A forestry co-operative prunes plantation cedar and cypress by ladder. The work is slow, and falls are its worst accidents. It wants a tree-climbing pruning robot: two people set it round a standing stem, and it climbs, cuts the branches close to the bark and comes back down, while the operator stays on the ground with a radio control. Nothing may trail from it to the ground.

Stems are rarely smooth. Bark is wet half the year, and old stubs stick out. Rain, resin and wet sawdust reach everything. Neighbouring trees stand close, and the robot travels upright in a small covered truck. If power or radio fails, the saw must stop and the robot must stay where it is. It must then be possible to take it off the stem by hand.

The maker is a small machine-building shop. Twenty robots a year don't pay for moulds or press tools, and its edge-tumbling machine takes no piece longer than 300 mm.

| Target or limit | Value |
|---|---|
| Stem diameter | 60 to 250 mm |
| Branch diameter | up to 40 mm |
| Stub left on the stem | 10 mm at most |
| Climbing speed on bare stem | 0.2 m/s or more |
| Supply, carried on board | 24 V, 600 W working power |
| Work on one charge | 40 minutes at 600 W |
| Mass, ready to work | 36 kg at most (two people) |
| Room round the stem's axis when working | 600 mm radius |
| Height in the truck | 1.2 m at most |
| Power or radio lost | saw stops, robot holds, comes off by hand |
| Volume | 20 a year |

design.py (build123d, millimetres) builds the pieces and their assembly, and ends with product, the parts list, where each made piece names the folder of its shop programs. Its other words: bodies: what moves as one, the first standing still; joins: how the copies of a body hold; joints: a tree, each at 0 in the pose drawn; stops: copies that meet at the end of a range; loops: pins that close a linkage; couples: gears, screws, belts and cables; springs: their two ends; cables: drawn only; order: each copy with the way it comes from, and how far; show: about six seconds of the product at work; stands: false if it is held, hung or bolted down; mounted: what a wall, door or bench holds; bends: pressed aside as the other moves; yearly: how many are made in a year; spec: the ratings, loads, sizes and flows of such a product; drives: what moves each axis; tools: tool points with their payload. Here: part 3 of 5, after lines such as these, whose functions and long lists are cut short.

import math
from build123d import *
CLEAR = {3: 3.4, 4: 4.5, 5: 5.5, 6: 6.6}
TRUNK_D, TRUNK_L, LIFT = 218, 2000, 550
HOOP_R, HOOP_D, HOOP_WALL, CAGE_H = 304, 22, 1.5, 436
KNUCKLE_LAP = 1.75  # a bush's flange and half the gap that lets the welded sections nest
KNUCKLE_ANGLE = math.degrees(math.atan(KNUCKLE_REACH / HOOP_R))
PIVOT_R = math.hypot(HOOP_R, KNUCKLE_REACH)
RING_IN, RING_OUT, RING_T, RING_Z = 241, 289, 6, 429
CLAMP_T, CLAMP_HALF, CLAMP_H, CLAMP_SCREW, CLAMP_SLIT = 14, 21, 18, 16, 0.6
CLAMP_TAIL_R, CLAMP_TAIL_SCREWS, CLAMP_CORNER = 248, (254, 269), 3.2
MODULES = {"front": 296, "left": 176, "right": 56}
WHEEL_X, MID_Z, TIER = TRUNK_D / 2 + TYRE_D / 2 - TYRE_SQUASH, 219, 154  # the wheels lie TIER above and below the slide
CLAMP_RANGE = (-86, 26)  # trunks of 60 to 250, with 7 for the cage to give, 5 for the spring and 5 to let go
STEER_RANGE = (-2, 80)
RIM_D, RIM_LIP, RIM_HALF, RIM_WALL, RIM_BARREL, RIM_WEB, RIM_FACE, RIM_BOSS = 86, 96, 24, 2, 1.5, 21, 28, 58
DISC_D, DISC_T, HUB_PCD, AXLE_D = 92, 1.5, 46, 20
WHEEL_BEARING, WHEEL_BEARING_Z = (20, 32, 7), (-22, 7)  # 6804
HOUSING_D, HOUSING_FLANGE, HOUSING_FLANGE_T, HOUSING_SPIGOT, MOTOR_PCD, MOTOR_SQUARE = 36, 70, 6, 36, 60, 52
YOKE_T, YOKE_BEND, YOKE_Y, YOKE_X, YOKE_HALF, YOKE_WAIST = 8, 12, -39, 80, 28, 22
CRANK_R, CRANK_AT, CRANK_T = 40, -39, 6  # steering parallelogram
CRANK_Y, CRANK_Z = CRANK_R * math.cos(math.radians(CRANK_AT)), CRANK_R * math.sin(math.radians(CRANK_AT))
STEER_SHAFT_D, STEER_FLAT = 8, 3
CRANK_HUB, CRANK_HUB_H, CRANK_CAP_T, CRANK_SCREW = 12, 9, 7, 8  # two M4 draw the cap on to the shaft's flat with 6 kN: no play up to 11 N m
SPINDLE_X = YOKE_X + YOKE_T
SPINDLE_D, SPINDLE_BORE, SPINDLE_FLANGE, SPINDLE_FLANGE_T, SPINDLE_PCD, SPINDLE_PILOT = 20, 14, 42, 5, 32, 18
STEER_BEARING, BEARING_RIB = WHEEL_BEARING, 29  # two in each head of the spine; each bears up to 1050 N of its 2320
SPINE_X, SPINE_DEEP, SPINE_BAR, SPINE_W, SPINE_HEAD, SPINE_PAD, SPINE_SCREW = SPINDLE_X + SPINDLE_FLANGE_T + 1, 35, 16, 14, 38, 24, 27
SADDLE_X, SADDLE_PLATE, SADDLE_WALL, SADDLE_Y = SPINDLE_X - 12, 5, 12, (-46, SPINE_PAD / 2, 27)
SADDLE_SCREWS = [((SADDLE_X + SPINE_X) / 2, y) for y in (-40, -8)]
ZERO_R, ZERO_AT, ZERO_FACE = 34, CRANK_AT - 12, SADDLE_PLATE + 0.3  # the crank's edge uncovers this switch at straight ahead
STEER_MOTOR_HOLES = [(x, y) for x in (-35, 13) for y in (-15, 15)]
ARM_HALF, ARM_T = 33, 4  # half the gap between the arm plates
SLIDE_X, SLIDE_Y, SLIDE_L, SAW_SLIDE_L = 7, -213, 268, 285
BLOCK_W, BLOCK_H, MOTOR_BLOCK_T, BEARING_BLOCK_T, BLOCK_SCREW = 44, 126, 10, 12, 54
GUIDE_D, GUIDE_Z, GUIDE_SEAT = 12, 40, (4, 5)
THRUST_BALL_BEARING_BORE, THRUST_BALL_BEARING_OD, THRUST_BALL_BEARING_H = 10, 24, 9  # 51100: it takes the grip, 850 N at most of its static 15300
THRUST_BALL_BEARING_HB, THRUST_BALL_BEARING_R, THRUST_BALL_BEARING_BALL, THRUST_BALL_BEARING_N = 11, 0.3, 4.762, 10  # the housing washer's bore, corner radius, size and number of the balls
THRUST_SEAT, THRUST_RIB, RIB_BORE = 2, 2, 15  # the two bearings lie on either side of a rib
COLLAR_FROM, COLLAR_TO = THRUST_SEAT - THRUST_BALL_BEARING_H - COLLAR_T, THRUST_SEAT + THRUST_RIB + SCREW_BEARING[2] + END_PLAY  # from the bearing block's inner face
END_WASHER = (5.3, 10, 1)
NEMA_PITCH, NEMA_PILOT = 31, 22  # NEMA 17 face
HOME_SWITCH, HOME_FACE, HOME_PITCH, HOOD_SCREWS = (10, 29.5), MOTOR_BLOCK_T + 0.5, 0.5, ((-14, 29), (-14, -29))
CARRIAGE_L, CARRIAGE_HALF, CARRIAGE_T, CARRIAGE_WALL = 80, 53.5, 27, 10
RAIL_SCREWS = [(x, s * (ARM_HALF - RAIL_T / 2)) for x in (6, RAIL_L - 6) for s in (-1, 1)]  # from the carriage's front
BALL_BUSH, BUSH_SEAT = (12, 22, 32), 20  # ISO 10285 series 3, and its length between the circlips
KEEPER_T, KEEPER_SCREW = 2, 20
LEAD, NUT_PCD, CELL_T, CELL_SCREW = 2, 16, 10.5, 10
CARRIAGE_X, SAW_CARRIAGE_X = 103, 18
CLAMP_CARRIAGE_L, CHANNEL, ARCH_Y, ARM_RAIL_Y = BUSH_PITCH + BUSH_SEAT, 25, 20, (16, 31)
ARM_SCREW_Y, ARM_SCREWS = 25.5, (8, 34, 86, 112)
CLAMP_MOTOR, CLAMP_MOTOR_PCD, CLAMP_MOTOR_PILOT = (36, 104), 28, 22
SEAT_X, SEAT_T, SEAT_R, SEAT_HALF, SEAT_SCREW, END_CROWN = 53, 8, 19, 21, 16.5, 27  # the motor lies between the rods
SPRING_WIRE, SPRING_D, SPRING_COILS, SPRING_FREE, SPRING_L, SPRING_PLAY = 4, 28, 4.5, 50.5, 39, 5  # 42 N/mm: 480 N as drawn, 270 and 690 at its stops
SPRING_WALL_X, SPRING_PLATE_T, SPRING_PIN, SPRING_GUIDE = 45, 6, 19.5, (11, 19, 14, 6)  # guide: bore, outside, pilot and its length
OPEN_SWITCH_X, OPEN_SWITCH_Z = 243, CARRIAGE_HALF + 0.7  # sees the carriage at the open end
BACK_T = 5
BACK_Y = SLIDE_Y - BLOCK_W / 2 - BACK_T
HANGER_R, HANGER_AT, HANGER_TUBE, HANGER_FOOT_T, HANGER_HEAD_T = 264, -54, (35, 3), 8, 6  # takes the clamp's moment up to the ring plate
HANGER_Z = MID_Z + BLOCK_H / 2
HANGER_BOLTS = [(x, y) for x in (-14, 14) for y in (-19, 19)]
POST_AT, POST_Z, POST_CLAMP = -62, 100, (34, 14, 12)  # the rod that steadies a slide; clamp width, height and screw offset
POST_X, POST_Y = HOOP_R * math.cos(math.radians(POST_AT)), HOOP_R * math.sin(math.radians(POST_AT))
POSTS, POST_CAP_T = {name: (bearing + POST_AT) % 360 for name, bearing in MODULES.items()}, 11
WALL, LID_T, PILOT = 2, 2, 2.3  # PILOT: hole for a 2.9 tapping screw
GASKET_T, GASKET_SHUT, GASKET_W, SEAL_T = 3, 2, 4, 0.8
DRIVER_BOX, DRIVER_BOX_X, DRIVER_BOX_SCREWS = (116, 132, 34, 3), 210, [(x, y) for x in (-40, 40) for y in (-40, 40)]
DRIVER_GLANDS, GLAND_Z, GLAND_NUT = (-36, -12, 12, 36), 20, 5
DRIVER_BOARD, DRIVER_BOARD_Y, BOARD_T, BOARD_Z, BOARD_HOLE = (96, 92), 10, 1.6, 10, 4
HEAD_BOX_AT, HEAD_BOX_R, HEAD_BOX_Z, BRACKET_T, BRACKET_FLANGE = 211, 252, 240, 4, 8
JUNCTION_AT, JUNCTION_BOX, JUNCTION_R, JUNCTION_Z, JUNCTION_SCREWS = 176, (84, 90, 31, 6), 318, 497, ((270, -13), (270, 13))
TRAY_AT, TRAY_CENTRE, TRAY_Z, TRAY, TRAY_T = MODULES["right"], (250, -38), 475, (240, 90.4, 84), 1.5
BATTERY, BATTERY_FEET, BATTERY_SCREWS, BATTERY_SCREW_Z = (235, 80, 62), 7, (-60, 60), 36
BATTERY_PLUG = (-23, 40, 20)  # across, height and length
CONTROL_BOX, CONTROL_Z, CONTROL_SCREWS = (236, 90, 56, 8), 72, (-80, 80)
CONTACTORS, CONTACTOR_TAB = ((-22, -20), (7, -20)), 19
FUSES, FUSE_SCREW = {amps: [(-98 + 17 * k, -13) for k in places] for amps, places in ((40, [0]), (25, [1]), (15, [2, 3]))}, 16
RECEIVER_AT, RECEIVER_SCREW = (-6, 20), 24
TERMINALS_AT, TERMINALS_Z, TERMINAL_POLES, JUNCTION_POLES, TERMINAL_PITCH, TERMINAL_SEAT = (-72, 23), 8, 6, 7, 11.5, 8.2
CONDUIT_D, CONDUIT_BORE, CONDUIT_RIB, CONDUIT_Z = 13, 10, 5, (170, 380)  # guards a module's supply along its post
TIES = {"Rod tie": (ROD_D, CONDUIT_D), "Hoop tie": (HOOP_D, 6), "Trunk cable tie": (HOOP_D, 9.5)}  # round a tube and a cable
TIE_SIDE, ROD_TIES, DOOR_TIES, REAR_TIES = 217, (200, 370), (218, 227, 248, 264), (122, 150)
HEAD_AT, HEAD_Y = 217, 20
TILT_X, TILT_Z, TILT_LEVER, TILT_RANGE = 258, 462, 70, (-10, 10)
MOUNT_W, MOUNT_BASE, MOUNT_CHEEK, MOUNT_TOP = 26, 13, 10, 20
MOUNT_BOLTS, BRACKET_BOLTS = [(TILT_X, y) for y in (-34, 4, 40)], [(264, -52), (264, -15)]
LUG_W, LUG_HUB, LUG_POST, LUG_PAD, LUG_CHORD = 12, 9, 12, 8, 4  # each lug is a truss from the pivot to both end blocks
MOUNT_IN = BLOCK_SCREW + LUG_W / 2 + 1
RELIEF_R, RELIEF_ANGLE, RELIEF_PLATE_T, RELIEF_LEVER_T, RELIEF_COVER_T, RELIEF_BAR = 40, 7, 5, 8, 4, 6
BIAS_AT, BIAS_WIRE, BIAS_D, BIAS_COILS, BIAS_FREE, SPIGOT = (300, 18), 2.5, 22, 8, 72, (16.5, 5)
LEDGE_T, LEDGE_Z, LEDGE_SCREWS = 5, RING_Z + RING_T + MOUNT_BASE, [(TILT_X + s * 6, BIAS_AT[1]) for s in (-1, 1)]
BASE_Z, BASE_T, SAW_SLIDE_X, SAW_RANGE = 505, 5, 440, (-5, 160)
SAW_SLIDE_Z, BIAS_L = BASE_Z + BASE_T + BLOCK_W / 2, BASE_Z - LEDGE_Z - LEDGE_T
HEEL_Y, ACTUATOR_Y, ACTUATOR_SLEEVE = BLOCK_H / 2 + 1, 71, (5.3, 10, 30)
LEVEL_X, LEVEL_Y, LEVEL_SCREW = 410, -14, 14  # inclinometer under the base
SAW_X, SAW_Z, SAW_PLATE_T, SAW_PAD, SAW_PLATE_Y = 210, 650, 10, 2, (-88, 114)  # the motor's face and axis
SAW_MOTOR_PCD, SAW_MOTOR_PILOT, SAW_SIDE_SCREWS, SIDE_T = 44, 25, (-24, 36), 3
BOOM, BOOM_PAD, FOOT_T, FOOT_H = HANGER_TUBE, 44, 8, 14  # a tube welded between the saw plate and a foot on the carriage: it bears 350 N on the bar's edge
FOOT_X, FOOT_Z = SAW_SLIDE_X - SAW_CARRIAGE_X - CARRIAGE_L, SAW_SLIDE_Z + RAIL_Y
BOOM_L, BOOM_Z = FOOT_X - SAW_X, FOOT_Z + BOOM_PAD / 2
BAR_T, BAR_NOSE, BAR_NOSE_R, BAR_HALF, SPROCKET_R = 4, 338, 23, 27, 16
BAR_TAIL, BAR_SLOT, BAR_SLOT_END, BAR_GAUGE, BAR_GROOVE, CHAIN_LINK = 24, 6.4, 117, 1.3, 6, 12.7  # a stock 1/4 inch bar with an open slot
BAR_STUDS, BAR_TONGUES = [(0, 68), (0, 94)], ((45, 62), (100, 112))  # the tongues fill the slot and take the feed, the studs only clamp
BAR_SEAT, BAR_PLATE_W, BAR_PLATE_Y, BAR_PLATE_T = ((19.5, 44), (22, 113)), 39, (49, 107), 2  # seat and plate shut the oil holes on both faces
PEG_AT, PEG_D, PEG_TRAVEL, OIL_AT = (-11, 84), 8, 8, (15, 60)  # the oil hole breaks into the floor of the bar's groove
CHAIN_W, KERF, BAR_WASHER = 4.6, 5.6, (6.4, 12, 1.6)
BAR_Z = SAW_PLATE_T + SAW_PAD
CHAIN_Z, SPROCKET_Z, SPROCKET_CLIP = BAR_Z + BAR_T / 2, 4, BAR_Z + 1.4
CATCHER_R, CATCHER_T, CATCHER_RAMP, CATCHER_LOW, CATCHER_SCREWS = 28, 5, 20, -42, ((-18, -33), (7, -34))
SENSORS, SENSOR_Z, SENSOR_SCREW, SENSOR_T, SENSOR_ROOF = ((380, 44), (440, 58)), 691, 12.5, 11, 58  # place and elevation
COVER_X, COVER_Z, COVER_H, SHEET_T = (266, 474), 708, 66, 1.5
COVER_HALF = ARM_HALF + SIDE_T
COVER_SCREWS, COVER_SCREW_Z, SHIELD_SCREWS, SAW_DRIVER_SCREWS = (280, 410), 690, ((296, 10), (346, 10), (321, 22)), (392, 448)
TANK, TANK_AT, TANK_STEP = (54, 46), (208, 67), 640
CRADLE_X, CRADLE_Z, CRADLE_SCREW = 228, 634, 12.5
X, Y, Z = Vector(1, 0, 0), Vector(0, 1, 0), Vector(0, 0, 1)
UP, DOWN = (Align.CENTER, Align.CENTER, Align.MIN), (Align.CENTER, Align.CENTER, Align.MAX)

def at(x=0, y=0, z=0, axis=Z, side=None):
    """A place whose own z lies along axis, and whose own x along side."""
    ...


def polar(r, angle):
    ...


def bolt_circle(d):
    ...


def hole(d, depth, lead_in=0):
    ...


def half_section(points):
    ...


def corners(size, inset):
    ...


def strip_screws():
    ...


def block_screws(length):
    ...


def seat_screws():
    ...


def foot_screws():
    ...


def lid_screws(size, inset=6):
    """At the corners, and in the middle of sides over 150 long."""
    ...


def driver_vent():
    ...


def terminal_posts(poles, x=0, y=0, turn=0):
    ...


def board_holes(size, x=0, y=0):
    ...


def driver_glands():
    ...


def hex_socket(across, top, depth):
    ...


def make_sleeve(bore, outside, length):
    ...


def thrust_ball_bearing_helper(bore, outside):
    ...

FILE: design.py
def make_thrust_ball_bearing_balls():
    with BuildPart() as balls:
        Cylinder((THRUST_BALL_BEARING_BORE + THRUST_BALL_BEARING_OD) / 4 + 0.58 * THRUST_BALL_BEARING_BALL, 0.35 * THRUST_BALL_BEARING_BALL)  # the cage
        Cylinder((THRUST_BALL_BEARING_BORE + THRUST_BALL_BEARING_OD) / 4 - 0.58 * THRUST_BALL_BEARING_BALL, THRUST_BALL_BEARING_H, mode=Mode.SUBTRACT)
        with PolarLocations((THRUST_BALL_BEARING_BORE + THRUST_BALL_BEARING_OD) / 4, THRUST_BALL_BEARING_N):
            Sphere(THRUST_BALL_BEARING_BALL / 2)
    return Pos(0, 0, THRUST_BALL_BEARING_H / 2) * balls.part


def make_thrust_ball_bearing_shaft_washer():
    return Location((0, 0, THRUST_BALL_BEARING_H), (180, 0, 0)) * thrust_ball_bearing_helper(THRUST_BALL_BEARING_BORE, THRUST_BALL_BEARING_OD - 0.2)


def make_home_switch():
    with BuildPart() as switch:
        Cylinder(2.5, 25, align=DOWN)
    return switch.part


def make_actuator():
    """From its pivot, which lies along z; the rod leaves toward -x."""
    with BuildPart() as actuator:
        with BuildSketch():
            with Locations((-6, 0)):
                RectangleRounded(62, 36, 3)
        extrude(amount=29)
        with Locations((0, 0, 29)):
            hole(ACTUATOR_SLEEVE[1] + 0.1, 29)
        with Locations(at(-20, 18, 24, Y)):
            hole(3.5, 2)  # the well of a case screw
    return actuator.part


def make_actuator_tube():
    rod = ACTUATOR_Y - HEEL_Y
    with BuildPart() as tube:
        with Locations(at(-37, 0, rod, X)):
            Cylinder(7, 80, align=DOWN)
        with Locations(at(-117, 0, rod, -X)):
            hole(8.1, 76)
    return tube.part


def make_actuator_rod():
    """From its eye, which lies along z."""
    with BuildPart() as rod:
        Sphere(9)
        Box(30, 30, 10, mode=Mode.INTERSECT)
        with Locations(at(axis=X)):
            Cylinder(4, 115, align=UP)
        Cylinder(3.025, 10, mode=Mode.SUBTRACT)
    return rod.part


def make_inclinometer():
    with BuildPart() as case:
        with BuildSketch():
            RectangleRounded(58, 66, 9)
        extrude(amount=-26)
        fillet(case.edges().group_by(Axis.Z)[0], 4)
        with Locations((0, -LEVEL_SCREW), (0, LEVEL_SCREW)):
            hole(4, 8)
        with Locations(at(19, 23, -26, -Z), at(-19, -23, -26, -Z)):
            hole(7, 3)  # the wells of its cover's screws
        with BuildSketch(Plane.XY.offset(-7)):  # the cover's seam
            RectangleRounded(58, 66, 9)
            RectangleRounded(57, 65, 8.5, mode=Mode.SUBTRACT)
        extrude(amount=0.6, mode=Mode.SUBTRACT)
    return case.part


def make_saw_motor():
    with BuildPart() as motor:
        revolve(half_section([(5.05, 3), (SAW_MOTOR_PILOT / 2, 3), (SAW_MOTOR_PILOT / 2, 0), (29, 0), (29, -72), (25, -76), (0, -76), (0, -12), (5.05, -12)]), Axis.Z)
        with Locations(*bolt_circle(SAW_MOTOR_PCD)):
            hole(4, 8)
    return motor.part


def make_saw_shaft():
    with BuildPart() as shaft:
        with Locations((0, 0, -11)):
            Cylinder(5, 11 + BAR_Z + BAR_T, align=UP)
        revolve(half_section([(4.8, SPROCKET_CLIP), (6, SPROCKET_CLIP), (6, SPROCKET_CLIP + 1.1), (4.8, SPROCKET_CLIP + 1.1)]), Axis.Z, mode=Mode.SUBTRACT)  # DIN 471 groove
        with Locations((0, 4, SPROCKET_Z)):
            Box(10, 2, BAR_Z + BAR_T, align=(Align.CENTER, Align.MIN, Align.MIN), mode=Mode.SUBTRACT)
    return shaft.part


def make_sprocket():
    """No wider than the chain, with its hub toward the motor."""
    face = CHAIN_Z + CHAIN_W / 2 - SPROCKET_Z
    with BuildPart() as sprocket:
        with BuildSketch(Plane.XY.offset(face)):
            Circle(SPROCKET_R)
            with PolarLocations(SPROCKET_R, 8):  # gaps for the drive links
                Rectangle(8, 6, mode=Mode.SUBTRACT)
        extrude(amount=-CHAIN_W)
        Cylinder(11, face, align=UP)
        with BuildSketch():
            Circle(5.02)
            with Locations((0, 4.02)):
                Rectangle(8, 2, align=(Align.CENTER, Align.MIN), mode=Mode.SUBTRACT)
        extrude(amount=face, mode=Mode.SUBTRACT)
        with Locations((0, 0, face)):
            hole(19, face + SPROCKET_Z - SPROCKET_CLIP)  # room for the circlip
    return sprocket.part


def chain_line(out):
    """The closed line that runs out outside the rails and both sprockets."""
    low, high, wide = SPROCKET_R + out, BAR_NOSE_R + out, BAR_HALF + out
    with BuildSketch() as loop:
        with BuildLine():
            ThreePointArc((-low, 0), (0, -low), (low, 0))
            ThreePointArc((high, BAR_NOSE), (0, BAR_NOSE + high), (-high, BAR_NOSE))
            for s in (-1, 1):
                ThreePointArc((s * low, 0), (s * wide, BAR_NOSE / 2), (s * high, BAR_NOSE))
        make_face()
    return loop.sketch


def make_guide_bar():
    with BuildPart() as bar:
        with BuildSketch():
            add(chain_line(-0.2))
            with Locations((0, BAR_TAIL)):
                Rectangle(80, 60, align=(Align.CENTER, Align.MAX), mode=Mode.SUBTRACT)
            SlotOverall(2 * BAR_SLOT_END, BAR_SLOT, rotation=90, mode=Mode.SUBTRACT)
            for (x, y), d in ((PEG_AT, 5), (OIL_AT, 3)):  # on both sides, so that it can be turned over
                with Locations((-x, y), (x, y)):
                    Circle(d / 2, mode=Mode.SUBTRACT)
        extrude(amount=BAR_T)
        extrude(Pos(0, 0, BAR_T / 2) * (chain_line(1) - chain_line(-0.2 - BAR_GROOVE)), amount=BAR_GAUGE / 2, both=True, mode=Mode.SUBTRACT)
        with BuildSketch(Plane.XY.offset(1.2)):  # the nose sprocket runs on a riveted centre
            with Locations((0, BAR_NOSE)):
                Circle(BAR_NOSE_R + 3)
                Circle(8, mode=Mode.SUBTRACT)
        extrude(amount=1.6, mode=Mode.SUBTRACT)
        with Locations(at(0, BAR_NOSE, 0, -Z), at(0, BAR_NOSE, BAR_T)):
            with PolarLocations(5.5, 5, 90):
                Cylinder(1.8, 0.2, align=UP)  # rivet heads
    return bar.part


def make_nose_sprocket():
    return make_sleeve(16.1, 2 * BAR_NOSE_R, 1.4)


def make_saw_chain():
    """Drive links and tie straps as one band, with tangs in the bar's groove and a bevelled cutter on each side in turn."""
    line, cutters, tangs = chain_line(5).wire(), 32, 22
    with BuildPart() as chain:
        extrude(chain_line(5.5) - chain_line(0.03), amount=CHAIN_W / 2, both=True)
        with BuildSketch():
            with Locations((0, BAR_NOSE / 2)):
                with GridLocations(1, CHAIN_LINK, 1, tangs):
                    Rectangle(3 * BAR_HALF, CHAIN_LINK / 2)
            add(chain_line(1) - chain_line(1.5 - BAR_GROOVE), mode=Mode.INTERSECT)
        extrude(amount=BAR_GAUGE / 2 - 0.03, both=True)
        for k in range(cutters):
            spot, way = line.position_at((k + 0.5) / cutters), line.tangent_at((k + 0.5) / cutters)
            outward = way.cross(Z) * math.copysign(1, way.cross(Z).dot(spot - Vector(0, BAR_NOSE / 2)))
            with BuildSketch(Plane(spot + Z * (KERF / 2 if k % 2 else 0), x_dir=outward.cross(Z), z_dir=Z)):
                Polygon((-6, -2), (6, -2), (5.5, 3), (3.5, 3), (2.5, 0.6), (0, 0.6), (1.2, 3.8), (-5, 3), align=None)
            extrude(amount=-KERF / 2)
    return chain.part


def make_saw_driver():
    with BuildPart() as driver:
        with BuildSketch():
            RectangleRounded(70, 48, 3)
        extrude(amount=-22)
        with Locations(*[(x - sum(SAW_DRIVER_SCREWS) / 2, 0) for x in SAW_DRIVER_SCREWS]):
            hole(3, 6)
    return driver.part


def make_bark_sensor():
    with BuildPart() as sensor:
        with BuildSketch():
            with Locations((-5, 0)):
                RectangleRounded(18, 32, 2)
        extrude(amount=SENSOR_T)
        with Locations((0, -SENSOR_SCREW, SENSOR_T), (0, SENSOR_SCREW, SENSOR_T)):
            hole(CLEAR[3], SENSOR_T)
        with Locations(at(-14, 0, SENSOR_T / 2, -X)):
            Box(18, 7, 0.6, align=DOWN, mode=Mode.SUBTRACT)  # window
    return sensor.part


def make_oil_tank():
    top = COVER_Z - TANK_STEP
    with BuildPart() as tank:
        with BuildSketch():
            RectangleRounded(*TANK, 8)
        extrude(amount=top)
        fillet(tank.edges().group_by(Axis.Z)[-1], 4)
        with BuildSketch():
            RectangleRounded(TANK[0] - 4, TANK[1] - 4, 6)
        extrude(amount=-30)
        with BuildSketch(*[Plane.XY.offset(z) for z in (-18, -25)]):  # grooves round the sump
            RectangleRounded(*TANK, 8)
            RectangleRounded(TANK[0] - 6, TANK[1] - 6, 5, mode=Mode.SUBTRACT)
        extrude(amount=2.5, mode=Mode.SUBTRACT)
        with Locations((0, -3, top)):
            Cylinder(12, 12, align=UP)  # filler cap
        with Locations((0, 0, -28)):
            Box(TANK[0] - 10, TANK[1] - 10, top + 24, align=UP, mode=Mode.SUBTRACT)
    return tank.part


def make_oil_pump():
    with BuildPart() as pump:
        with BuildSketch(Plane.XY.offset(-30)):
            RectangleRounded(TANK[0] - 6, TANK[1] - 8, 8)
        extrude(amount=-20)
        fillet(pump.edges().group_by(Axis.Z)[0], 4)
        with BuildSketch(Plane.XY.offset(-35)):  # the seam of its cover
            RectangleRounded(*TANK, 8)
            RectangleRounded(TANK[0] - 7, TANK[1] - 9, 7.5, mode=Mode.SUBTRACT)
        extrude(amount=0.6, mode=Mode.SUBTRACT)
        with Locations(*[at(*p, -50, -Z) for p in corners(TANK, 13)]):
            hole(5, 3)  # the wells of its screws
    return pump.part


def make_oil_nipple():
    with BuildPart() as nipple:
        revolve(half_section([(1, -4), (2.5, -4), (2.5, 0), (2, 0), (2, 3), (1.6, 3), (1.6, 7), (2.1, 7), (1.5, 10), (1, 10)]), Axis.Z)
        with BuildSketch():
            RegularPolygon(3.5, 6, major_radius=False)
            Circle(1, mode=Mode.SUBTRACT)
        extrude(amount=3)
    return nipple.part

def make_battery():
    length, width, height = BATTERY
    with BuildPart() as pack:
        with Locations((0, 0, BATTERY_FEET)):
            Box(length, width, height, align=UP)
        fillet(pack.edges(), 4)
        with Locations((0, -32), (0, 32)):
            Box(length - 20, 7, BATTERY_FEET, align=UP)  # runners
        with Locations(*[at(x, width / 2, BATTERY_SCREW_Z - TRAY_T, Y) for x in BATTERY_SCREWS]):
            Cylinder(7, (TRAY[1] - width) / 2, align=UP)
        with Locations(*[at(x, TRAY[1] / 2, BATTERY_SCREW_Z - TRAY_T, Y) for x in BATTERY_SCREWS]):
            hole(5, 10)
    return pack.part


def make_battery_plug():
    with BuildPart() as plug:
        with BuildSketch():
            RectangleRounded(22, 13, 3)
        extrude(amount=BATTERY_PLUG[2])
    return plug.part


def make_contactor():
    with BuildPart() as relay:
        Box(28, 28, 32, align=UP)
        with Locations((0, CONTACTOR_TAB - 1, 0)):
            Box(12, 10, 2, align=UP)
        with Locations((0, CONTACTOR_TAB, 2)):
            hole(CLEAR[3], 2)
        with Locations((-7, 0, 32), (7, 0, 32)):
            Box(1.2, 9.5, 8, align=UP)
    return relay.part


def make_fuse_holder():
    with BuildPart() as holder:
        Box(16, 42, 2, align=UP)
        Box(16, 24, 22, align=UP)
        with Locations((0, -FUSE_SCREW, 2), (0, FUSE_SCREW, 2)):
            hole(CLEAR[3], 2)
    return holder.part


def make_terminal_strip(poles):
    with BuildPart() as strip:
        Box(poles * TERMINAL_PITCH - 3, 6, 2.5, align=UP)
        with GridLocations(TERMINAL_PITCH, 1, poles, 1):
            Box(TERMINAL_PITCH - 1, 21, TERMINAL_SEAT, align=UP)
            with Locations((0, -5.4), (0, 5.4)):
                Cylinder(3.85, 17.5, align=UP)
            with Locations((0, -5.4, 17.5), (0, 5.4, 17.5)):
                hole(6, 1.5)  # down to the clamp screws
            with Locations(at(0, 10.5, 4.3, Y)):
                hole(4.1, 21)
        with Locations((0, 0, TERMINAL_SEAT)):
            with GridLocations(TERMINAL_PITCH, 1, poles - 1, 1):
                hole(3.6, TERMINAL_SEAT)
    return strip.part


def make_stop_receiver():
    with BuildPart() as receiver:
        Box(2 * RECEIVER_SCREW + 8, 12, 2, align=UP)
        Box(40, 26, 22, align=UP)
        with Locations((-RECEIVER_SCREW, 0, 2), (RECEIVER_SCREW, 0, 2)):
            hole(CLEAR[3], 2)
    return receiver.part


def make_vent_plug():
    with BuildPart() as plug:
        revolve(half_section([(0, -6), (2, -6), (2.5, -5.5), (2.5, 0), (4.5, 0), (4.5, 2), (3.7, 2.8), (0, 2.8)]), Axis.Z)
        hex_socket(3, 2.8, 2)
    return plug.part


def make_stop_button():
    with BuildPart() as body:
        revolve(half_section([(0, -28), (7.5, -28), (7.5, -9.5), (8, -9.5), (8, 0), (10, 0), (10, 5), (0, 5)]), Axis.Z)
        with Locations(*[(x, y, -28) for x in (-3.5, 3.5) for y in (-3.5, 3.5)]):
            Box(2.8, 0.5, 5, align=DOWN)  # solder tabs
    return body.part


def make_stop_head():
    with BuildPart() as head:
        revolve(half_section([(0, 5), (6, 5), (6, 13), (15, 16), (15, 23), (10, 26.5), (0, 27)]), Axis.Z)
    return head.part


def make_main_switch():
    with BuildPart() as switch:
        revolve(half_section([(0, -8), (6, -8), (6, 0), (8.5, 0), (8.5, 3), (5, 8), (2.5, 10), (3, 22), (0, 24)]), Axis.Z)  # under a rubber boot
        with Locations((0, 0, -8)):
            Cylinder(5.5, 16, align=DOWN)
    return switch.part


def tie_offset(piece):
    return sum(TIES[piece]) / 2 + 0.2


def make_tie(piece):
    """About the tube, with the cable toward +x."""
    (tube, lead), offset = TIES[piece], tie_offset(piece)
    lean = math.degrees(math.acos((tube - lead) / 2 / offset))
    with BuildPart() as tie:
        with BuildSketch():
            for out, mode in ((1.1, Mode.ADD), (0, Mode.SUBTRACT)):
                (a, b), (c, d) = polar(tube / 2 + out, lean), polar(lead / 2 + 0.2 + out, lean)
                Circle(tube / 2 + out, mode=mode)
                with Locations((offset, 0)):
                    Circle(lead / 2 + 0.2 + out, mode=mode)
                Polygon((a, -b), (offset + c, -d), (offset + c, d), (a, b), align=None, mode=mode)
        extrude(amount=1.8, both=True)
        with Locations((offset + lead / 2 + 2.7, 0)):
            Box(4, 5, 6)  # the locking head
    return tie.part


def make_conduit():
    r, root, length = CONDUIT_D / 2, CONDUIT_BORE / 2 + 0.4, CONDUIT_Z[1] - CONDUIT_Z[0]
    ribs = [(x, z + share * CONDUIT_RIB) for z in range(0, length, CONDUIT_RIB) for x, share in ((r, 0.3), (root, 0.5), (r, 0.7))]
    with BuildPart() as conduit:
        revolve(half_section([(CONDUIT_BORE / 2, 0), (r, 0), *ribs, (r, length), (CONDUIT_BORE / 2, length)]), Axis.Z)
    return conduit.part


def make_trunk():
    with BuildPart() as trunk:
        Cylinder(TRUNK_D / 2, TRUNK_L, align=UP)
    return trunk.part


def make_standoff():
    length = TRAY_Z - RING_Z - RING_T
    with BuildPart() as standoff:
        with BuildSketch():
            RegularPolygon(5, 6, major_radius=False)
        extrude(amount=length)
        with Locations(at(axis=-Z), at(z=length)):
            hole(5, 12)
    return standoff.part


# ---------------------------------------------------------------- where each copy sits, and the order of assembly
# The saw shakes everything: each screw that goes into metal without a lock nut is set with medium thread locker, as are the lead screws' end nuts; only the screw that tensions the chain stays free.

PLACES, BODIES, JOINS, JOINTS, STOPS, SPRINGS, LOOPS, COUPLES, DRIVES, GROUPS = {}, {"tree": []}, [], [], [], [], [], [], [], []
ROD_ENDS, CELL_ENDS = [(-GUIDE_Z, 0), (GUIDE_Z, 0)], [(0, -CELL_SCREW), (0, CELL_SCREW)]
CAGE = Pos(0, 0, LIFT)


def point(frame, x=0, y=0, z=0):
    return [round(v, 4) for v in (frame * Pos(x, y, z)).position]


def way(frame, direction=Z):
    return [round(v, 6) for v in (frame * Pos(direction)).position - frame.position]


def copy(piece, body, place):
    PLACES.setdefault(piece, []).append(place)
    name = f"{piece}-{len(PLACES[piece])}"
    BODIES.setdefault(body, []).append(name)
    return name


def join(how, *pairs):
    JOINS.extend([a, b, how] for a, b in pairs)


def joint(name, kind, on, moves, frame, axis=Z, **more):
    JOINTS.append({"name": name, "type": kind, "on": on, "moves": moves, "at": point(frame), "axis": way(frame, axis), **more})


def drive(name, by, rated, peak, speed, **more):
    DRIVES.append({"joint": name, "by": by, "rated": rated, "peak": peak, "speed": speed, **more})


class Group:
    """What is built aside, step by step. Directions are those of the place or frame that is given."""

    def __init__(self, name):
        self.name, self.steps = name, []

    def step(self, names, frame, direction, travel, path=None, **more):
        move = {"path": [way(frame, leg) for leg in path]} if path else {"from": way(frame, direction), "travel": travel}
        self.steps.append({"put": names, **(move if self.steps else {}), **more})

    def put(self, piece, body, place, direction=Z, travel=60, **more):
        name = copy(piece, body, place)
        self.step([name], place, direction, travel, **more)
        return name

    def several(self, piece, body, places, direction=Z, travel=60):
        names = [copy(piece, body, place) for place in places]
        self.step(names, places[0], direction, travel)
        return names

    def unit(self, parts, direction=Z, travel=60):
        """The parts (piece, body, place) of one bought unit."""
        names = [copy(*part) for part in parts]
        self.step(names, parts[0][2], direction, travel)
        return names

    def bearing(self, size, fixed, turning, place, direction):
        return self.unit([(f"Bearing {size} outer ring", fixed, place), (f"Bearing {size} inner ring", turning, place)], direction, 40)

    def take(self, group, frame, direction=Z, travel=100, path=None):
        GROUPS.append({"group": group.name, "steps": group.steps})
        self.step(["@" + group.name], frame, direction, travel, path)


def grid(frame, points, z=0, axis=Z):
    return [frame * at(x, y, z, axis) for x, y in points]


def knuckle_place(joint_at, side, z, lug_up):
    """side: 1 if its hoop leaves anticlockwise."""
    toward = Vector(*polar(1, joint_at + side * (90 + KNUCKLE_ANGLE)))
    return CAGE * at(*polar(PIVOT_R, joint_at), z, -Z if lug_up else Z, toward)


def build_section(body, start, end, rods, clamps):
    """One welded section of the cage. The rear one's lugs lie outside the door's."""
    section, hoops, knuckles = Group(body), [], []
    piece, rear = f"{body.capitalize()} hoop", body == "rear"
    for z in (0, CAGE_H):
        hoops.append(section.put(piece, body, CAGE * Rot(0, 0, start + KNUCKLE_ANGLE) * Pos(0, 0, z)))
        for joint_at, side in ((start, 1), (end, -1)):
            place = knuckle_place(joint_at, side, z, rear == (z > 0))
            knuckles.append((section.put("Knuckle", body, place, -X, 30), place))
            join("weld", (knuckles[-1][0], hoops[-1]))  # TIG
        if not z:
            bars = [section.put("Cage post" if a in POSTS.values() else "Cage rod", body, CAGE * Rot(0, 0, a) * at(HOOP_R, 0, CAGE_H / 2, Y, Z), X) for a in rods]
    join("weld", *[(bar, arc) for bar in bars for arc in hoops])  # TIG
    for name, place in knuckles:
        join("press", (section.put("Hinge bush", body, place * Pos(0, 0, -KNUCKLE_LAP), Z, 30), name))
    places = [CAGE * Rot(0, 0, a) * at(HOOP_R, 0, CAGE_H, -Y) for a in clamps]
    for place in places:
        clamp = section.put("Hoop clamp", body, place, path=[Y * -30, X * 120])
        cap = section.put("Clamp cap", body, place, Y, 40)
        section.several("Cap screw M4x25", body, [place * at(x, CLAMP_H - 2, axis=Y) for x in (-CLAMP_SCREW, CLAMP_SCREW)])
        join("clamp", (clamp, hoops[1]), (cap, hoops[1]))
    section.put(f"{body.capitalize()} ring", body, CAGE * Pos(0, 0, RING_Z))
    section.several("Cap screw M4x16", body, grid(CAGE, [polar(r, a) for a in clamps for r in CLAMP_TAIL_SCREWS], RING_Z + RING_T))
    piece, bearings, lean = ("Trunk cable tie", REAR_TIES, 0) if rear else ("Hoop tie", DOOR_TIES, 45)
    for a in bearings:
        join("tie", (section.put(piece, body, CAGE * Rot(0, 0, a) * at(HOOP_R, 0, CAGE_H, Y) * Rot(0, 0, lean if a < 240 else 135), in_place="tied"), hoops[1]))
    return section, dict(zip(rods, bars)), [name for name, _ in knuckles]


def lead_screw(name, base, frame, between):
    joint(f"{name} screw", "hinge", base, f"{name} screw", frame, X)
    COUPLES.append({"follows": f"{name} screw", "drive": name, "ratio": -360 / LEAD, "between": between, "unit": True})


def fit_nut(group, body, size, seat):
    """The load cell is screwed to the nut and to its seat apart, so that it bears the thrust alone."""
    group.put("Load cell", body, seat)
    nut = group.put(f"Lead nut {size}", body, seat * Pos(0, 0, CELL_T), Z, 20)
    group.several("Button screw M3x8", body, grid(seat, bolt_circle(NUT_PCD), CELL_T + 3.5), Z, 20)
    return nut


def fit_rods(slide, base, size, face):
    slide.several(f"Guide rod {size}", base, grid(face, ROD_ENDS, MOTOR_BLOCK_T - GUIDE_SEAT[0]))
    slide.several("Countersunk screw M5x16", base, grid(face, ROD_ENDS, 0, -Z))


def close_slide(slide, name, base, frame, length):
    """The collar and both bearings go on once the nut is on its screw. A socket on the end nut, turned clockwise, opens a clamp without power."""
    thrust, nose, turns = Group(f"{name} thrust bearing"), Group(f"{name} end block"), f"{name} screw"
    face, end = frame * at(length - BEARING_BLOCK_T, axis=X), frame * at(length, axis=-X, side=Z)
    seat = face * at(z=THRUST_SEAT, axis=-Z)
    collar = thrust.put("Screw collar", turns, face)
    washer, *_ = thrust.unit([("Thrust shaft washer", turns, seat), ("Thrust balls", turns, seat), ("Thrust housing washer", base, seat)], -Z)
    slide.take(thrust, frame, X, 40)
    block = nose.put("Bearing block", base, end)
    outer, inner = nose.bearing("608", base, turns, face * Pos(0, 0, THRUST_SEAT + THRUST_RIB), Z)
    slide.take(nose, frame, X, 40)
    slide.several("Countersunk screw M5x16", base, grid(end, ROD_ENDS, 0, -Z))
    slide.put("Washer M5", turns, face * Pos(0, 0, COLLAR_TO), Z, 20)
    slide.put("Thin nut M5", turns, face * Pos(0, 0, COLLAR_TO + END_WASHER[2]), Z, 20)
    join("press", (outer, block), (washer, collar))
    join("glue", (inner, collar))  # retaining compound of low strength


def build_saw_slide(frame):
    name, base, moves = "saw slide", "slide base", "saw"
    sled, slide, cell = Group(f"{name} sled"), Group(f"{name} slide"), Group(f"{name} nut")
    sled.put("Carriage", moves, frame * at(SAW_CARRIAGE_X, axis=Y))
    for piece, x, direction in (("Bush spacer", BALL_BUSH[2], -Z), ("Ball bush", 0, -Z), ("Ball bush", CARRIAGE_L - BALL_BUSH[2], Z)):
        sled.several(piece, moves, [frame * at(SAW_CARRIAGE_X + x, 0, s * GUIDE_Z, X) for s in (-1, 1)], direction)
    seat = frame * at(SAW_CARRIAGE_X + CARRIAGE_WALL, axis=X)
    nut = fit_nut(cell, moves, "long", seat)
    sled.take(cell, frame, Y, 60)
    sled.several("Countersunk screw M3x16", moves, grid(seat, CELL_ENDS, -CARRIAGE_WALL, -Z), Z, 30)
    for x, outward in ((0, -X), (CARRIAGE_L, X)):
        keeper = frame * at(SAW_CARRIAGE_X + x, axis=outward, side=Z)
        sled.put("Bush keeper", moves, keeper, Z, 20)
        sled.several("Countersunk screw M3x8", moves, grid(keeper, [(-KEEPER_SCREW, 0), (KEEPER_SCREW, 0)], KEEPER_T), Z, 20)

    face = frame * at(axis=X, side=-Z)
    slide.put("Motor block", base, face)
    slide.put("Home switch", base, frame * at(HOME_FACE, *HOME_SWITCH, X), -Z, 40)
    slide.put("Thin nut M5x0.5", base, frame * at(0, *HOME_SWITCH, -X), Z, 30)
    motor = slide.unit([("Stepper long", base, face), ("Lead screw long", f"{name} screw", face)], -Z, SAW_SLIDE_L + 20)
    slide.several("Cap screw M3x10", base, grid(face, corners((NEMA_PITCH, NEMA_PITCH), 0), MOTOR_BLOCK_T - 3.5))
    fit_rods(slide, base, "long", face)
    slide.put("Motor hood", base, frame * at(axis=-X, side=Z))
    slide.several("Tapping screw 2.9x16", base, [frame * at(MOTOR_BLOCK_T - 3.5, y, z, X) for y, z in HOOD_SCREWS])
    slide.take(sled, frame, X, SAW_SLIDE_L)
    close_slide(slide, name, base, frame, SAW_SLIDE_L)
    roof = frame * at(0, BLOCK_W / 2, 0, Y)
    slide.put("Chip strip", base, roof)
    slide.several("Button screw M3x6", base, grid(roof, strip_screws(), SHEET_T), Z, 20)

    joint(name, "slide", base, moves, frame * Pos(SAW_CARRIAGE_X, 0, 0), X, range=list(SAW_RANGE))
    lead_screw(name, base, frame, [motor[1], nut])
    drive(name, motor, 330, 420, 10)  # 0.42 N m at 1.2 A on a greased Tr8 x 2, which locks itself
    return slide


def build_clamp(module, base, frame):
    """The nut pushes the carriage through a spring, which lets the wheels ride over stubs and keeps up the grip without power."""
    name, carriage, follower = f"{module} clamp", f"{module} carriage", f"{module} nut"
    sled, slide, cell = Group(f"{name} sled"), Group(f"{name} slide"), Group(f"{name} nut")
    sledge = sled.put("Clamp carriage", carriage, frame * at(CARRIAGE_X, axis=Y))
    for x, outward in ((BUSH_SEAT / 2, -X), (CLAMP_CARRIAGE_L - BUSH_SEAT / 2, X)):
        middles = [frame * at(CARRIAGE_X + x, 0, s * GUIDE_Z, outward, Z * s) for s in (-1, 1)]
        sled.several("Ball bush", carriage, [m * Pos(0, 0, -BALL_BUSH[2] / 2) for m in middles])
        for side in (Z, -Z):
            sled.several("Circlip 22", carriage, [m * at(axis=side) * Pos(0, 0, BUSH_SEAT / 2 + 0.05) for m in middles], Z, 10)
    wall = frame * at(CARRIAGE_X + SPRING_WALL_X + CARRIAGE_WALL, axis=X, side=Z)
    guide = sled.put("Spring guide", carriage, wall, Z, 80)
    join("press", (guide, sledge))
    spring = sled.put("Clamp spring", carriage, wall, Z, 80)
    seat = wall * Pos(0, 0, SPRING_L + SPRING_PLATE_T)
    nut = fit_nut(cell, follower, "short", seat)
    plate = cell.put("Spring plate", follower, wall * Pos(0, 0, SPRING_L), -Z, 20)
    cell.several("Countersunk screw M3x12", follower, grid(seat, CELL_ENDS, -SPRING_PLATE_T, -Z), Z, 20)
    sled.take(cell, wall, Z, 40)
    pins = sled.several("Shoulder screw 6x50", carriage, grid(wall, [(-SPRING_PIN, 0), (SPRING_PIN, 0)]), Z, 80)

    back, face, motor_face = frame * at(0, BACK_Y - SLIDE_Y, 0, Y), frame * at(axis=X, side=-Z), frame * at(SEAT_X, axis=X, side=-Z)
    screws = grid(back, block_screws(SLIDE_L), 0, -Z)
    slide.put("Slide back", base, back)
    slide.put("Inner block", base, face, Y)
    slide.several("Countersunk screw M5x16", base, screws[:2])
    slide.put("Motor seat", base, motor_face, Y)
    slide.several("Countersunk screw M4x12", base, grid(back, seat_screws(), 0, -Z))
    motor = slide.unit([("Clamp motor", base, motor_face), ("Lead screw short", f"{name} screw", motor_face)], -Z, SLIDE_L + 20)
    slide.several("Countersunk screw M3x12", base, grid(motor_face, bolt_circle(CLAMP_MOTOR_PCD), SEAT_T))
    fit_rods(slide, base, "short", face)
    slide.take(sled, frame, X, SLIDE_L)
    close_slide(slide, name, base, frame, SLIDE_L)
    slide.several("Countersunk screw M5x16", base, screws[2:])

    joint(name, "slide", base, follower, seat, Z, range=list(CLAMP_RANGE))
    joint(f"{module} spring", "slide", follower, carriage, wall, Z, range=[-SPRING_PLAY, SPRING_PLAY], holds_by="load")
    STOPS.extend({"joint": f"{module} spring", "at": s * SPRING_PLAY, "between": [stop, plate]} for s, stop in ((-1, pins[0]), (1, guide)))
    SPRINGS.append({"copy": spring, "from": [carriage, point(wall)], "to": [follower, point(wall, z=SPRING_L)]})
    lead_screw(name, base, frame, [motor[1], nut])
    drive(name, motor, 690, 850, 6.5)  # it works at 480 N; stalled at its driver's 1.4 A it gives 690 on a dusty Tr8 x 2 and 850 on a clean one, and the screw locks itself
    return slide


def fit_glands(group, body, frame, glands):
    for place, thread in glands:
        group.put(f"Gland seal M{thread}", body, frame * place, Z, 30)
        group.put(f"Gland M{thread}", body, frame * place * Pos(0, 0, SEAL_T), Z, 30)
        group.put(f"Gland nut M{thread}", body, frame * place * Pos(0, 0, -WALL - GLAND_NUT), path=[Z * -7, Vector(way(place.inverse())) * 50])


def build_box(name, body, frame, board, mount):
    """A driver box with its board, still open; mount puts in what holds it."""
    box = Group(name)
    box.put("Driver box", body, frame)
    fit_glands(box, body, frame, driver_glands())
    box.put("Vent plug", body, frame * driver_vent(), Z, 20)
    box.several("Sealing washer M4", body, grid(frame, DRIVER_BOX_SCREWS, 3))
    owner = mount(box)
    owner.put(board, body, frame * Pos(0, DRIVER_BOARD_Y, BOARD_Z))
    owner.several("Tapping screw 2.9x9.5", body, grid(frame, board_holes(DRIVER_BOARD, y=DRIVER_BOARD_Y), BOARD_Z + BOARD_T))
    return box


def close_box(group, kind, body, frame, size, path=None):
    cover = Group(f"{group.name} lid {len(GROUPS)}")
    top = cover.put(f"{kind} lid", body, frame * Pos(0, 0, size[2] + GASKET_SHUT))
    join("glue", (cover.put(f"{kind} gasket", body, frame * Pos(0, 0, size[2]), -Z, 30), top))  # self-adhesive
    group.take(cover, frame, Z, 30, path)
    group.several("Tapping screw 2.9x13", body, grid(frame, lid_screws(size), size[2] + GASKET_SHUT + LID_T), Z, 20)


def fit_terminals(group, piece, poles, frame):
    group.put(piece, "rear", frame * Pos(0, 0, TERMINALS_Z), Z, 80)
    group.several("Tapping screw 2.9x13", "rear", grid(frame, terminal_posts(poles), TERMINALS_Z + TERMINAL_SEAT), Z, 80)


def fit_shaft(group, piece, fixed, turning, place, seats, inward, clip):
    """A shaft in two bearings. Each is pressed on by its inner ring and slides into the housing, so that no force passes the balls."""
    stem = Group(f"{turning} {piece.lower()}")
    shaft = stem.put(piece, turning, place)
    rings = [stem.bearing("6804", fixed, turning, seats[0], inward)]
    group.take(stem, place, -inward, 80)
    rings.append(group.bearing("6804", fixed, turning, seats[1], inward))
    group.put("Circlip 20", turning, clip, inward, 30)
    join("press", *[(inner, shaft) for _, inner in rings])


def build_module(name, section, post):
    """Slide, arm, steering and two wheels."""
    base, frame = section.name, CAGE * Rot(0, 0, MODULES[name])
    carriage, crank, link = f"{name} carriage", f"{name} crank", f"{name} link"
    slide_frame, mid = frame * Pos(SLIDE_X, SLIDE_Y, MID_Z), frame * Pos(WHEEL_X, 0, MID_Z)
    module = build_clamp(name, base, slide_frame)

    steering, motor_face = Group(f"{name} steering"), mid * at(SADDLE_X, axis=X)
    steering.put("Saddle", carriage, motor_face)
    steering.put("Home switch", carriage, motor_face * Pos(*polar(ZERO_R, ZERO_AT), ZERO_FACE), -Z, 40)
    steering.put("Thin nut M5x0.5", carriage, motor_face * at(*polar(ZERO_R, ZERO_AT), 0, -Z), Z, 30)
    motor = steering.unit([("Steering motor", carriage, motor_face), ("Steering shaft", crank, motor_face)], -Z)
    steering.several("Countersunk screw M4x10", carriage, grid(motor_face, STEER_MOTOR_HOLES, SADDLE_PLATE))
    arm = motor_face * Pos(0, 0, SPINDLE_X - CRANK_T - SADDLE_X)
    flat = arm * at(-STEER_FLAT, 0, CRANK_HUB_H / 2, -X)
    join("clamp", (steering.put("Crank", crank, arm), motor[1]), (steering.put("Crank cap", crank, flat), motor[1]))
    steering.several("Cap screw M4x16", crank, grid(flat, [(-CRANK_SCREW, 0), (CRANK_SCREW, 0)], CRANK_CAP_T))
    joint(f"{name} steering", "hinge", carriage, crank, mid * Pos(SPINDLE_X, 0, 0), X, range=list(STEER_RANGE))
    drive(f"{name} steering", motor, 5, 7, 42, brake=True)

    upright, back = Group(f"{name} spine"), mid * at(SPINE_X, axis=X, side=Z)
    upright.put("Spine", carriage, back)
    pin = mid * Pos(SPINDLE_X, CRANK_Y, CRANK_Z)
    joint(f"{name} link", "hinge", crank, link, pin, X)
    wheels = []
    for tier, level in ((-TIER, "lower"), (TIER, "upper")):
        yoke, wheel = f"{name} {level} yoke", f"{name} {'wheel' if tier < 0 else 'idler'}"
        hub = mid * Pos(0, 0, tier)
        axle, foot = hub * at(axis=Y), hub * at(SPINDLE_X, axis=X)
        bore = hub * at(SPINE_X, axis=X)
        seats = (bore, bore * Pos(0, 0, SPINE_DEEP - STEER_BEARING[2]))
        fit_shaft(upright, "Steering spindle", carriage, yoke, foot, seats, Z, bore * Pos(0, 0, SPINE_DEEP + 0.05))
        upright.put("Yoke", yoke, axle * Pos(0, 0, YOKE_Y), -X, 20)
        upright.several("Countersunk screw M4x12", yoke, grid(foot, bolt_circle(SPINDLE_PCD), -YOKE_T, -Z), Z, 20)
        stub = Group(f"{wheel} hub")
        stub.put("Axle housing", yoke, axle)
        fit_shaft(stub, "Axle", yoke, wheel, axle, [axle * Pos(0, 0, z) for z in reversed(WHEEL_BEARING_Z)], -Z, axle * Pos(0, 0, WHEEL_BEARING_Z[0] - 1.25))
        upright.take(stub, axle, Z, 80)
        face = axle * Pos(0, 0, YOKE_Y)
        if tier < 0:
            unit = upright.unit([("Wheel motor", yoke, face), ("Wheel brake", yoke, face), ("Wheel motor shaft", wheel, face)], -Z)
            drive(wheel, [unit[0], unit[2]], 12, 15, 192, brake=True)  # the most loaded wheel needs 11
        else:
            upright.unit([("Idler encoder", yoke, face), ("Encoder shaft", wheel, face)], -Z)
        upright.several("Cap screw M4x20", yoke, grid(face, bolt_circle(MOTOR_PCD), -5, -Z), Z, 130)
        joint(yoke, "hinge", carriage, yoke, hub * Pos(SPINE_X, 0, 0), X)
        joint(wheel, "hinge", yoke, wheel, hub, -Y)
        LOOPS.append({"between": [link, yoke], "at": point(pin, z=tier), "axis": way(mid, X)})
        wheels.append((wheel, axle))
    steering.take(upright, mid, path=[X * 30, Y * 300])
    steering.several("Cap screw M6x30", carriage, grid(back, [(-SPINE_SCREW, 0), (SPINE_SCREW, 0)], SPINE_BAR))
    rod, eyes = Group(link), [(0, z) for z in (-TIER, 0, TIER)]
    bar = rod.put("Link", link, pin * at(1, axis=X, side=Z))
    join("press", *[(bush, bar) for bush in rod.several("Link bush", link, [pin * at(1, y, z, -X) for y, z in eyes], Z, 20)])
    steering.take(rod, mid, X, 60)
    for (y, z), owner in zip(eyes, (f"{name} lower yoke", crank, f"{name} upper yoke")):
        steering.put("Shoulder screw 5x6", owner, pin * at(0, y, z, X), Z, 40)

    for s in (1, -1):
        outside = frame * Pos(0, 0, MID_Z + s * (ARM_HALF + ARM_T))
        module.put("Arm plate", carriage, frame * Pos(SLIDE_X + CARRIAGE_X, SLIDE_Y, MID_Z + s * (ARM_HALF + ARM_T / 2) - ARM_T / 2), Y, 60)
        module.several("Cap screw M5x12", carriage, grid(outside, [(SLIDE_X + CARRIAGE_X + x, SLIDE_Y + ARM_SCREW_Y) for x in ARM_SCREWS], 0, Z * s), Z, 40)
    module.take(steering, mid, Y, 200)
    for s in (1, -1):
        module.several("Cap screw M5x16", carriage, grid(mid, SADDLE_SCREWS, s * (ARM_HALF + ARM_T), Z * s), Z, 30)

    hanger, sole, column = Group(f"{name} hanger"), frame * Pos(SLIDE_X, SLIDE_Y, HANGER_Z), frame * Rot(0, 0, HANGER_AT) * Pos(HANGER_R, 0, 0)
    welded = [hanger.put("Hanger foot", base, sole), hanger.put("Hanger tube", base, column * Pos(0, 0, HANGER_Z + HANGER_FOOT_T)), hanger.put("Hanger head", base, column * Pos(0, 0, RING_Z - HANGER_HEAD_T))]
    join("weld", welded[:2], welded[1:])  # TIG
    switch = slide_frame * at(OPEN_SWITCH_X, 0, OPEN_SWITCH_Z, -Z)
    hanger.put("Home switch", base, switch, -Z, 40)
    for z, outward in ((0, -Z), (HANGER_FOOT_T, Z)):
        hanger.put("Thin nut M5x0.5", base, sole * at(OPEN_SWITCH_X, 0, z, outward), Z, 20)
    module.take(hanger, frame)
    module.several("Cap screw M5x16", base, grid(sole, foot_screws(), HANGER_FOOT_T))

    section.take(module, frame, path=[Z * -12, X * 420])
    section.several("Countersunk screw M5x12", base, grid(column, HANGER_BOLTS, RING_Z + RING_T))
    grip = frame * Pos(POST_X, POST_Y, POST_Z)
    halves = section.put("Post saddle", base, grip, path=[Z * -30, Y * 80]), section.put("Post cap", base, grip * Rot(0, 0, 180), Y)
    join("clamp", *[(half, post) for half in halves])
    section.several("Cap screw M4x20", base, [grip * at(s * POST_CLAMP[2], -POST_CAP_T, 0, -Y) for s in (-1, 1)])
    section.put("Cap screw M5x16", base, grip * at(0, BACK_Y + BACK_T - POST_Y, 0, Y), Z, 30)

    beside = frame * Pos(POST_X, POST_Y, 0) * Rot(0, 0, TIE_SIDE)
    conduit = section.put("Conduit", base, beside * Pos(tie_offset("Rod tie"), 0, CONDUIT_Z[0]), Y)
    for z in ROD_TIES:
        tie = section.put("Rod tie", base, beside * Pos(0, 0, z), in_place="tied")
        join("tie", (tie, post), (tie, conduit))
    floor = frame * at(DRIVER_BOX_X, BACK_Y, MID_Z, -Y)

    def mount(box):
        section.take(box, floor, Z, 100)
        section.several("Button screw M4x8", base, grid(floor, DRIVER_BOX_SCREWS, 3 + SEAL_T))
        return section

    build_box(f"{name} driver box", base, floor, "Driver board", mount)
    close_box(section, "Driver", base, floor, DRIVER_BOX)
    tyres = []
    for (wheel, axle), piece in zip(wheels, ("Drive tyre", "Idler tyre")):
        pair = Group(f"{wheel} and tyre")
        rim = pair.put("Rim", wheel, axle)
        tyres.append(pair.put(piece, wheel, axle))
        join("glue", (tyres[-1], rim))  # stretched over the lip and bonded; a worn wheel is changed whole
        section.take(pair, axle, path=[Z * 56, X * -160, Z * -56, Y * -700])
        section.put("Hub disc", wheel, axle * Pos(0, 0, RIM_FACE), Z, 30)
        section.several("Button screw M5x16", wheel, grid(axle, bolt_circle(HUB_PCD), RIM_FACE + DISC_T), Z, 30)
    return tyres


HEAD = CAGE * Rot(0, 0, HEAD_AT) * Pos(0, HEAD_Y, 0)
TILT = HEAD * Pos(TILT_X, 0, TILT_Z)
SAW = HEAD * at(SAW_X, 0, SAW_Z, -X, -Y)
BOOM_FOOT = HEAD * Pos(FOOT_X, 0, FOOT_Z)
BIAS_SEAT = HEAD * Pos(*BIAS_AT, LEDGE_Z + LEDGE_T)
SENSOR_SEATS = [HEAD * at(x, -COVER_HALF - SHEET_T, SENSOR_Z, -Y) * Rot(0, 0, -rise) for x, rise in SENSORS]
RELIEF = TILT * at(0, MOUNT_IN + MOUNT_CHEEK + RELIEF_PLATE_T, 0, Y, -X)  # the relief plate's outer face
HEAD_BOX = CAGE * Rot(0, 0, HEAD_BOX_AT) * at(HEAD_BOX_R, 0, HEAD_BOX_Z, X)
JUNCTION = CAGE * Rot(0, 0, JUNCTION_AT) * at(JUNCTION_R, 0, JUNCTION_Z, X)
BATTERY_TRAY = CAGE * Rot(0, 0, TRAY_AT) * at(*TRAY_CENTRE, TRAY_Z, Z, -Y)
CONTROL = BATTERY_TRAY * Pos(0, 0, CONTROL_Z)


def build_saw():
    saw = Group("saw")
    welded = [saw.put("Saw plate", "saw", SAW), saw.put("Saw boom", "saw", HEAD * at(SAW_X, 0, BOOM_Z, X)), saw.put("Boom foot", "saw", BOOM_FOOT, X)]
    join("weld", welded[:2], welded[1:])  # TIG, in a jig
    motor = saw.unit([("Saw motor", "saw", SAW), ("Saw motor shaft", "sprocket", SAW)], -Z)
    saw.several("Countersunk screw M4x16", "saw", grid(SAW, bolt_circle(SAW_MOTOR_PCD), SAW_PLATE_T))
    saw.put("Oil nipple", "saw", SAW * at(*OIL_AT, 0, -Z), Z, 30)
    saw.put("Tension peg", "saw", SAW * Pos(*PEG_AT, 0))
    saw.put("Cap screw M4x35", "saw", SAW * at(PEG_AT[0], SAW_PLATE_Y[1], SAW_PLATE_T / 2, Y))
    saw.put("Chain catcher", "saw", SAW * Pos(0, 0, SAW_PLATE_T))
    saw.several("Countersunk screw M4x12", "saw", grid(SAW, CATCHER_SCREWS, SAW_PLATE_T + CATCHER_T))
    sprocket = saw.put("Sprocket", "sprocket", SAW * Pos(0, 0, SPROCKET_Z))
    saw.put("Circlip 10", "sprocket", SAW * Pos(0, 0, SPROCKET_CLIP + 0.05), Z, 20)
    bar = saw.unit([("Guide bar", "saw", SAW * Pos(0, 0, BAR_Z)), ("Nose sprocket", "nose", SAW * Pos(0, BAR_NOSE, BAR_Z + 1.3))])
    chain = saw.put("Saw chain", "saw", SAW * Pos(0, 0, CHAIN_Z), in_place="wound")
    clamp = Group("bar clamp")
    plate = clamp.put("Bar plate", "saw", SAW * Pos(0, 0, BAR_Z + BAR_T))
    join("press", *[(stud, plate) for stud in clamp.several("Stud M6x30", "saw", grid(SAW, BAR_STUDS, BAR_Z + BAR_T + BAR_PLATE_T, -Z), -Z)])
    saw.take(clamp, SAW, Z, 60)
    for piece, z in (("Washer M6", 0), ("Lock nut M6", -BAR_WASHER[2])):
        saw.several(piece, "saw", grid(SAW, BAR_STUDS, z, -Z))
    for s in (-1, 1):
        saw.put("Side plate", "saw", HEAD * at(SAW_X, s * (ARM_HALF + SIDE_T / 2) + SIDE_T / 2, SAW_Z, -Y), Z * -s)
        saw.several("Button screw M5x12", "saw", [HEAD * at(SAW_X - SAW_PLATE_T / 2, s * COVER_HALF, SAW_Z + z, Y * s) for z in SAW_SIDE_SCREWS])
    step = HEAD * Pos(*TANK_AT, TANK_STEP)
    saw.put("Tank cradle", "saw", step, Y)
    saw.several("Button screw M3x8", "saw", [HEAD * at(CRADLE_X, COVER_HALF + 5, CRADLE_Z + s * CRADLE_SCREW, Y) for s in (-1, 1)], Z, 80)
    saw.unit([("Oil tank", "saw", step), ("Oil pump", "saw", step)], Z, 140)
    joint("chain", "hinge", "saw", "sprocket", SAW * Pos(0, 0, BAR_Z))
    joint("bar nose", "hinge", "saw", "nose", SAW * Pos(0, BAR_NOSE, CHAIN_Z))
    COUPLES.append({"follows": "bar nose", "drive": "chain", "between": [bar[1], sprocket], "belt": chain})
    drive("chain", motor, 0.6, 0.7, 36000)  # its driver stops at 20 A
    return saw

def fit_saw_cover(slide):
    hood = Group("saw cover")
    hood.put("Saw cover", "saw", HEAD * at(COVER_X[0], 0, COVER_Z, -Z))
    hood.put("Shield", "saw", HEAD * at(0, 0, COVER_Z + SHEET_T, -Z), -Z)
    hood.several("Button screw M4x10", "saw", grid(HEAD, SHIELD_SCREWS, COVER_Z + SHEET_T))
    hood.several("Lock nut M4", "saw", grid(HEAD, SHIELD_SCREWS, COVER_Z - SHEET_T, -Z), Z, 70)
    hood.put("Saw driver", "saw", HEAD * Pos(sum(SAW_DRIVER_SCREWS) / 2, 0, COVER_Z - SHEET_T), -Z, 80)
    hood.several("Button screw M3x5", "saw", grid(HEAD, [(x, 0) for x in SAW_DRIVER_SCREWS], COVER_Z))
    slide.take(hood, HEAD, Z, 450)
    for s in (-1, 1):
        slide.several("Button screw M3x5", "saw", [HEAD * at(x, s * (COVER_HALF + SHEET_T), COVER_SCREW_Z, Y * s) for x in COVER_SCREWS], Z, 20)
    for seat in SENSOR_SEATS:
        slide.put("Bark sensor", "saw", seat)
        slide.put("Sensor hood", "saw", seat)
        slide.several("Cap screw M3x20", "saw", grid(seat, [(0, -SENSOR_SCREW), (0, SENSOR_SCREW)], SENSOR_T + WALL))


def fit_spigot(group, body, seat, t):
    """A seat for the bias spring, on a plate t thick."""
    group.put("Spring spigot", body, seat, Z, 20)
    group.put("Countersunk screw M4x10", body, seat * at(z=-t, axis=-Z), Z, 20)


def build_head_mount(door):
    stand = Group("head mount")
    mount = stand.put("Head mount", "door", TILT * at(axis=X))
    for s in (-1, 1):
        join("press", (stand.put("Tilt bush", "door", TILT * at(0, s * MOUNT_IN, 0, Y * -s), Z, 30), mount))
    stand.put("Spring ledge", "door", BIAS_SEAT * Pos(0, 0, -LEDGE_T))
    stand.several("Cap screw M4x12", "door", grid(HEAD, LEDGE_SCREWS, LEDGE_Z + LEDGE_T))
    fit_spigot(stand, "door", BIAS_SEAT, LEDGE_T)
    door.take(stand, HEAD)
    door.several("Countersunk screw M5x16", "door", grid(HEAD, MOUNT_BOLTS, RING_Z, -Z), Z, 30)

    def hang(box):
        plate = Group("box bracket")
        bracket = plate.put("Box bracket", "door", HEAD_BOX)
        join("press", *[(insert, bracket) for insert in plate.several("Insert M4x4", "door", grid(HEAD_BOX, DRIVER_BOX_SCREWS), Z, 15)])  # set with heat
        box.take(plate, HEAD_BOX, -Z, 60)
        box.several("Button screw M4x8", "door", grid(HEAD_BOX, DRIVER_BOX_SCREWS, 3 + SEAL_T))
        return box

    door.take(build_box("head driver box", "door", HEAD_BOX, "Head board", hang), HEAD_BOX, path=[Y * -20, Z * -400])
    door.several("Cap screw M5x25", "door", grid(HEAD, BRACKET_BOLTS, RING_Z - BRACKET_FLANGE, -Z), Z, 40)


def build_head(door):
    slide = build_saw_slide(HEAD * at(SAW_SLIDE_X, 0, SAW_SLIDE_Z, Y, -X))
    base, plate = Group("slide base"), HEAD * at(SAW_SLIDE_X, 0, BASE_Z, Z, -X)
    base.put("Slide base", "slide base", plate)
    base.several("Pivot lug", "slide base", [TILT * at(0, s * BLOCK_SCREW, 0, Y, -X) for s in (-1, 1)], -Y)
    base.several("Cap screw M5x16", "slide base", grid(HEAD, [(TILT_X, s * BLOCK_SCREW) for s in (-1, 1)], BASE_Z + BASE_T))
    fit_spigot(base, "slide base", BIAS_SEAT * at(z=BIAS_L, axis=-Z), BASE_T)
    base.put("Inclinometer", "slide base", HEAD * Pos(LEVEL_X, LEVEL_Y, BASE_Z), -Z)
    base.several("Cap screw M4x12", "slide base", grid(HEAD, [(LEVEL_X, LEVEL_Y + s * LEVEL_SCREW) for s in (-1, 1)], BASE_Z + BASE_T))
    slide.take(base, HEAD, path=[X * -4, Z * -60])
    slide.several("Countersunk screw M5x25", "slide base", grid(plate, block_screws(SAW_SLIDE_L), -LUG_PAD, -Z))
    slide.take(build_saw(), HEAD, Z, 100)
    slide.several("Cap screw M5x25", "saw", grid(BOOM_FOOT, RAIL_SCREWS, FOOT_H))
    fit_saw_cover(slide)

    bias = door.put("Bias spring", "door", BIAS_SEAT)
    SPRINGS.append({"copy": bias, "from": ["door", point(BIAS_SEAT)], "to": ["slide base", point(BIAS_SEAT, z=BIAS_L)]})
    door.take(slide, HEAD, Z, 100)
    door.put("Shoulder screw 8x12", "slide base", TILT * at(0, 1 - MOUNT_IN, 0, -Y), Z, 40)
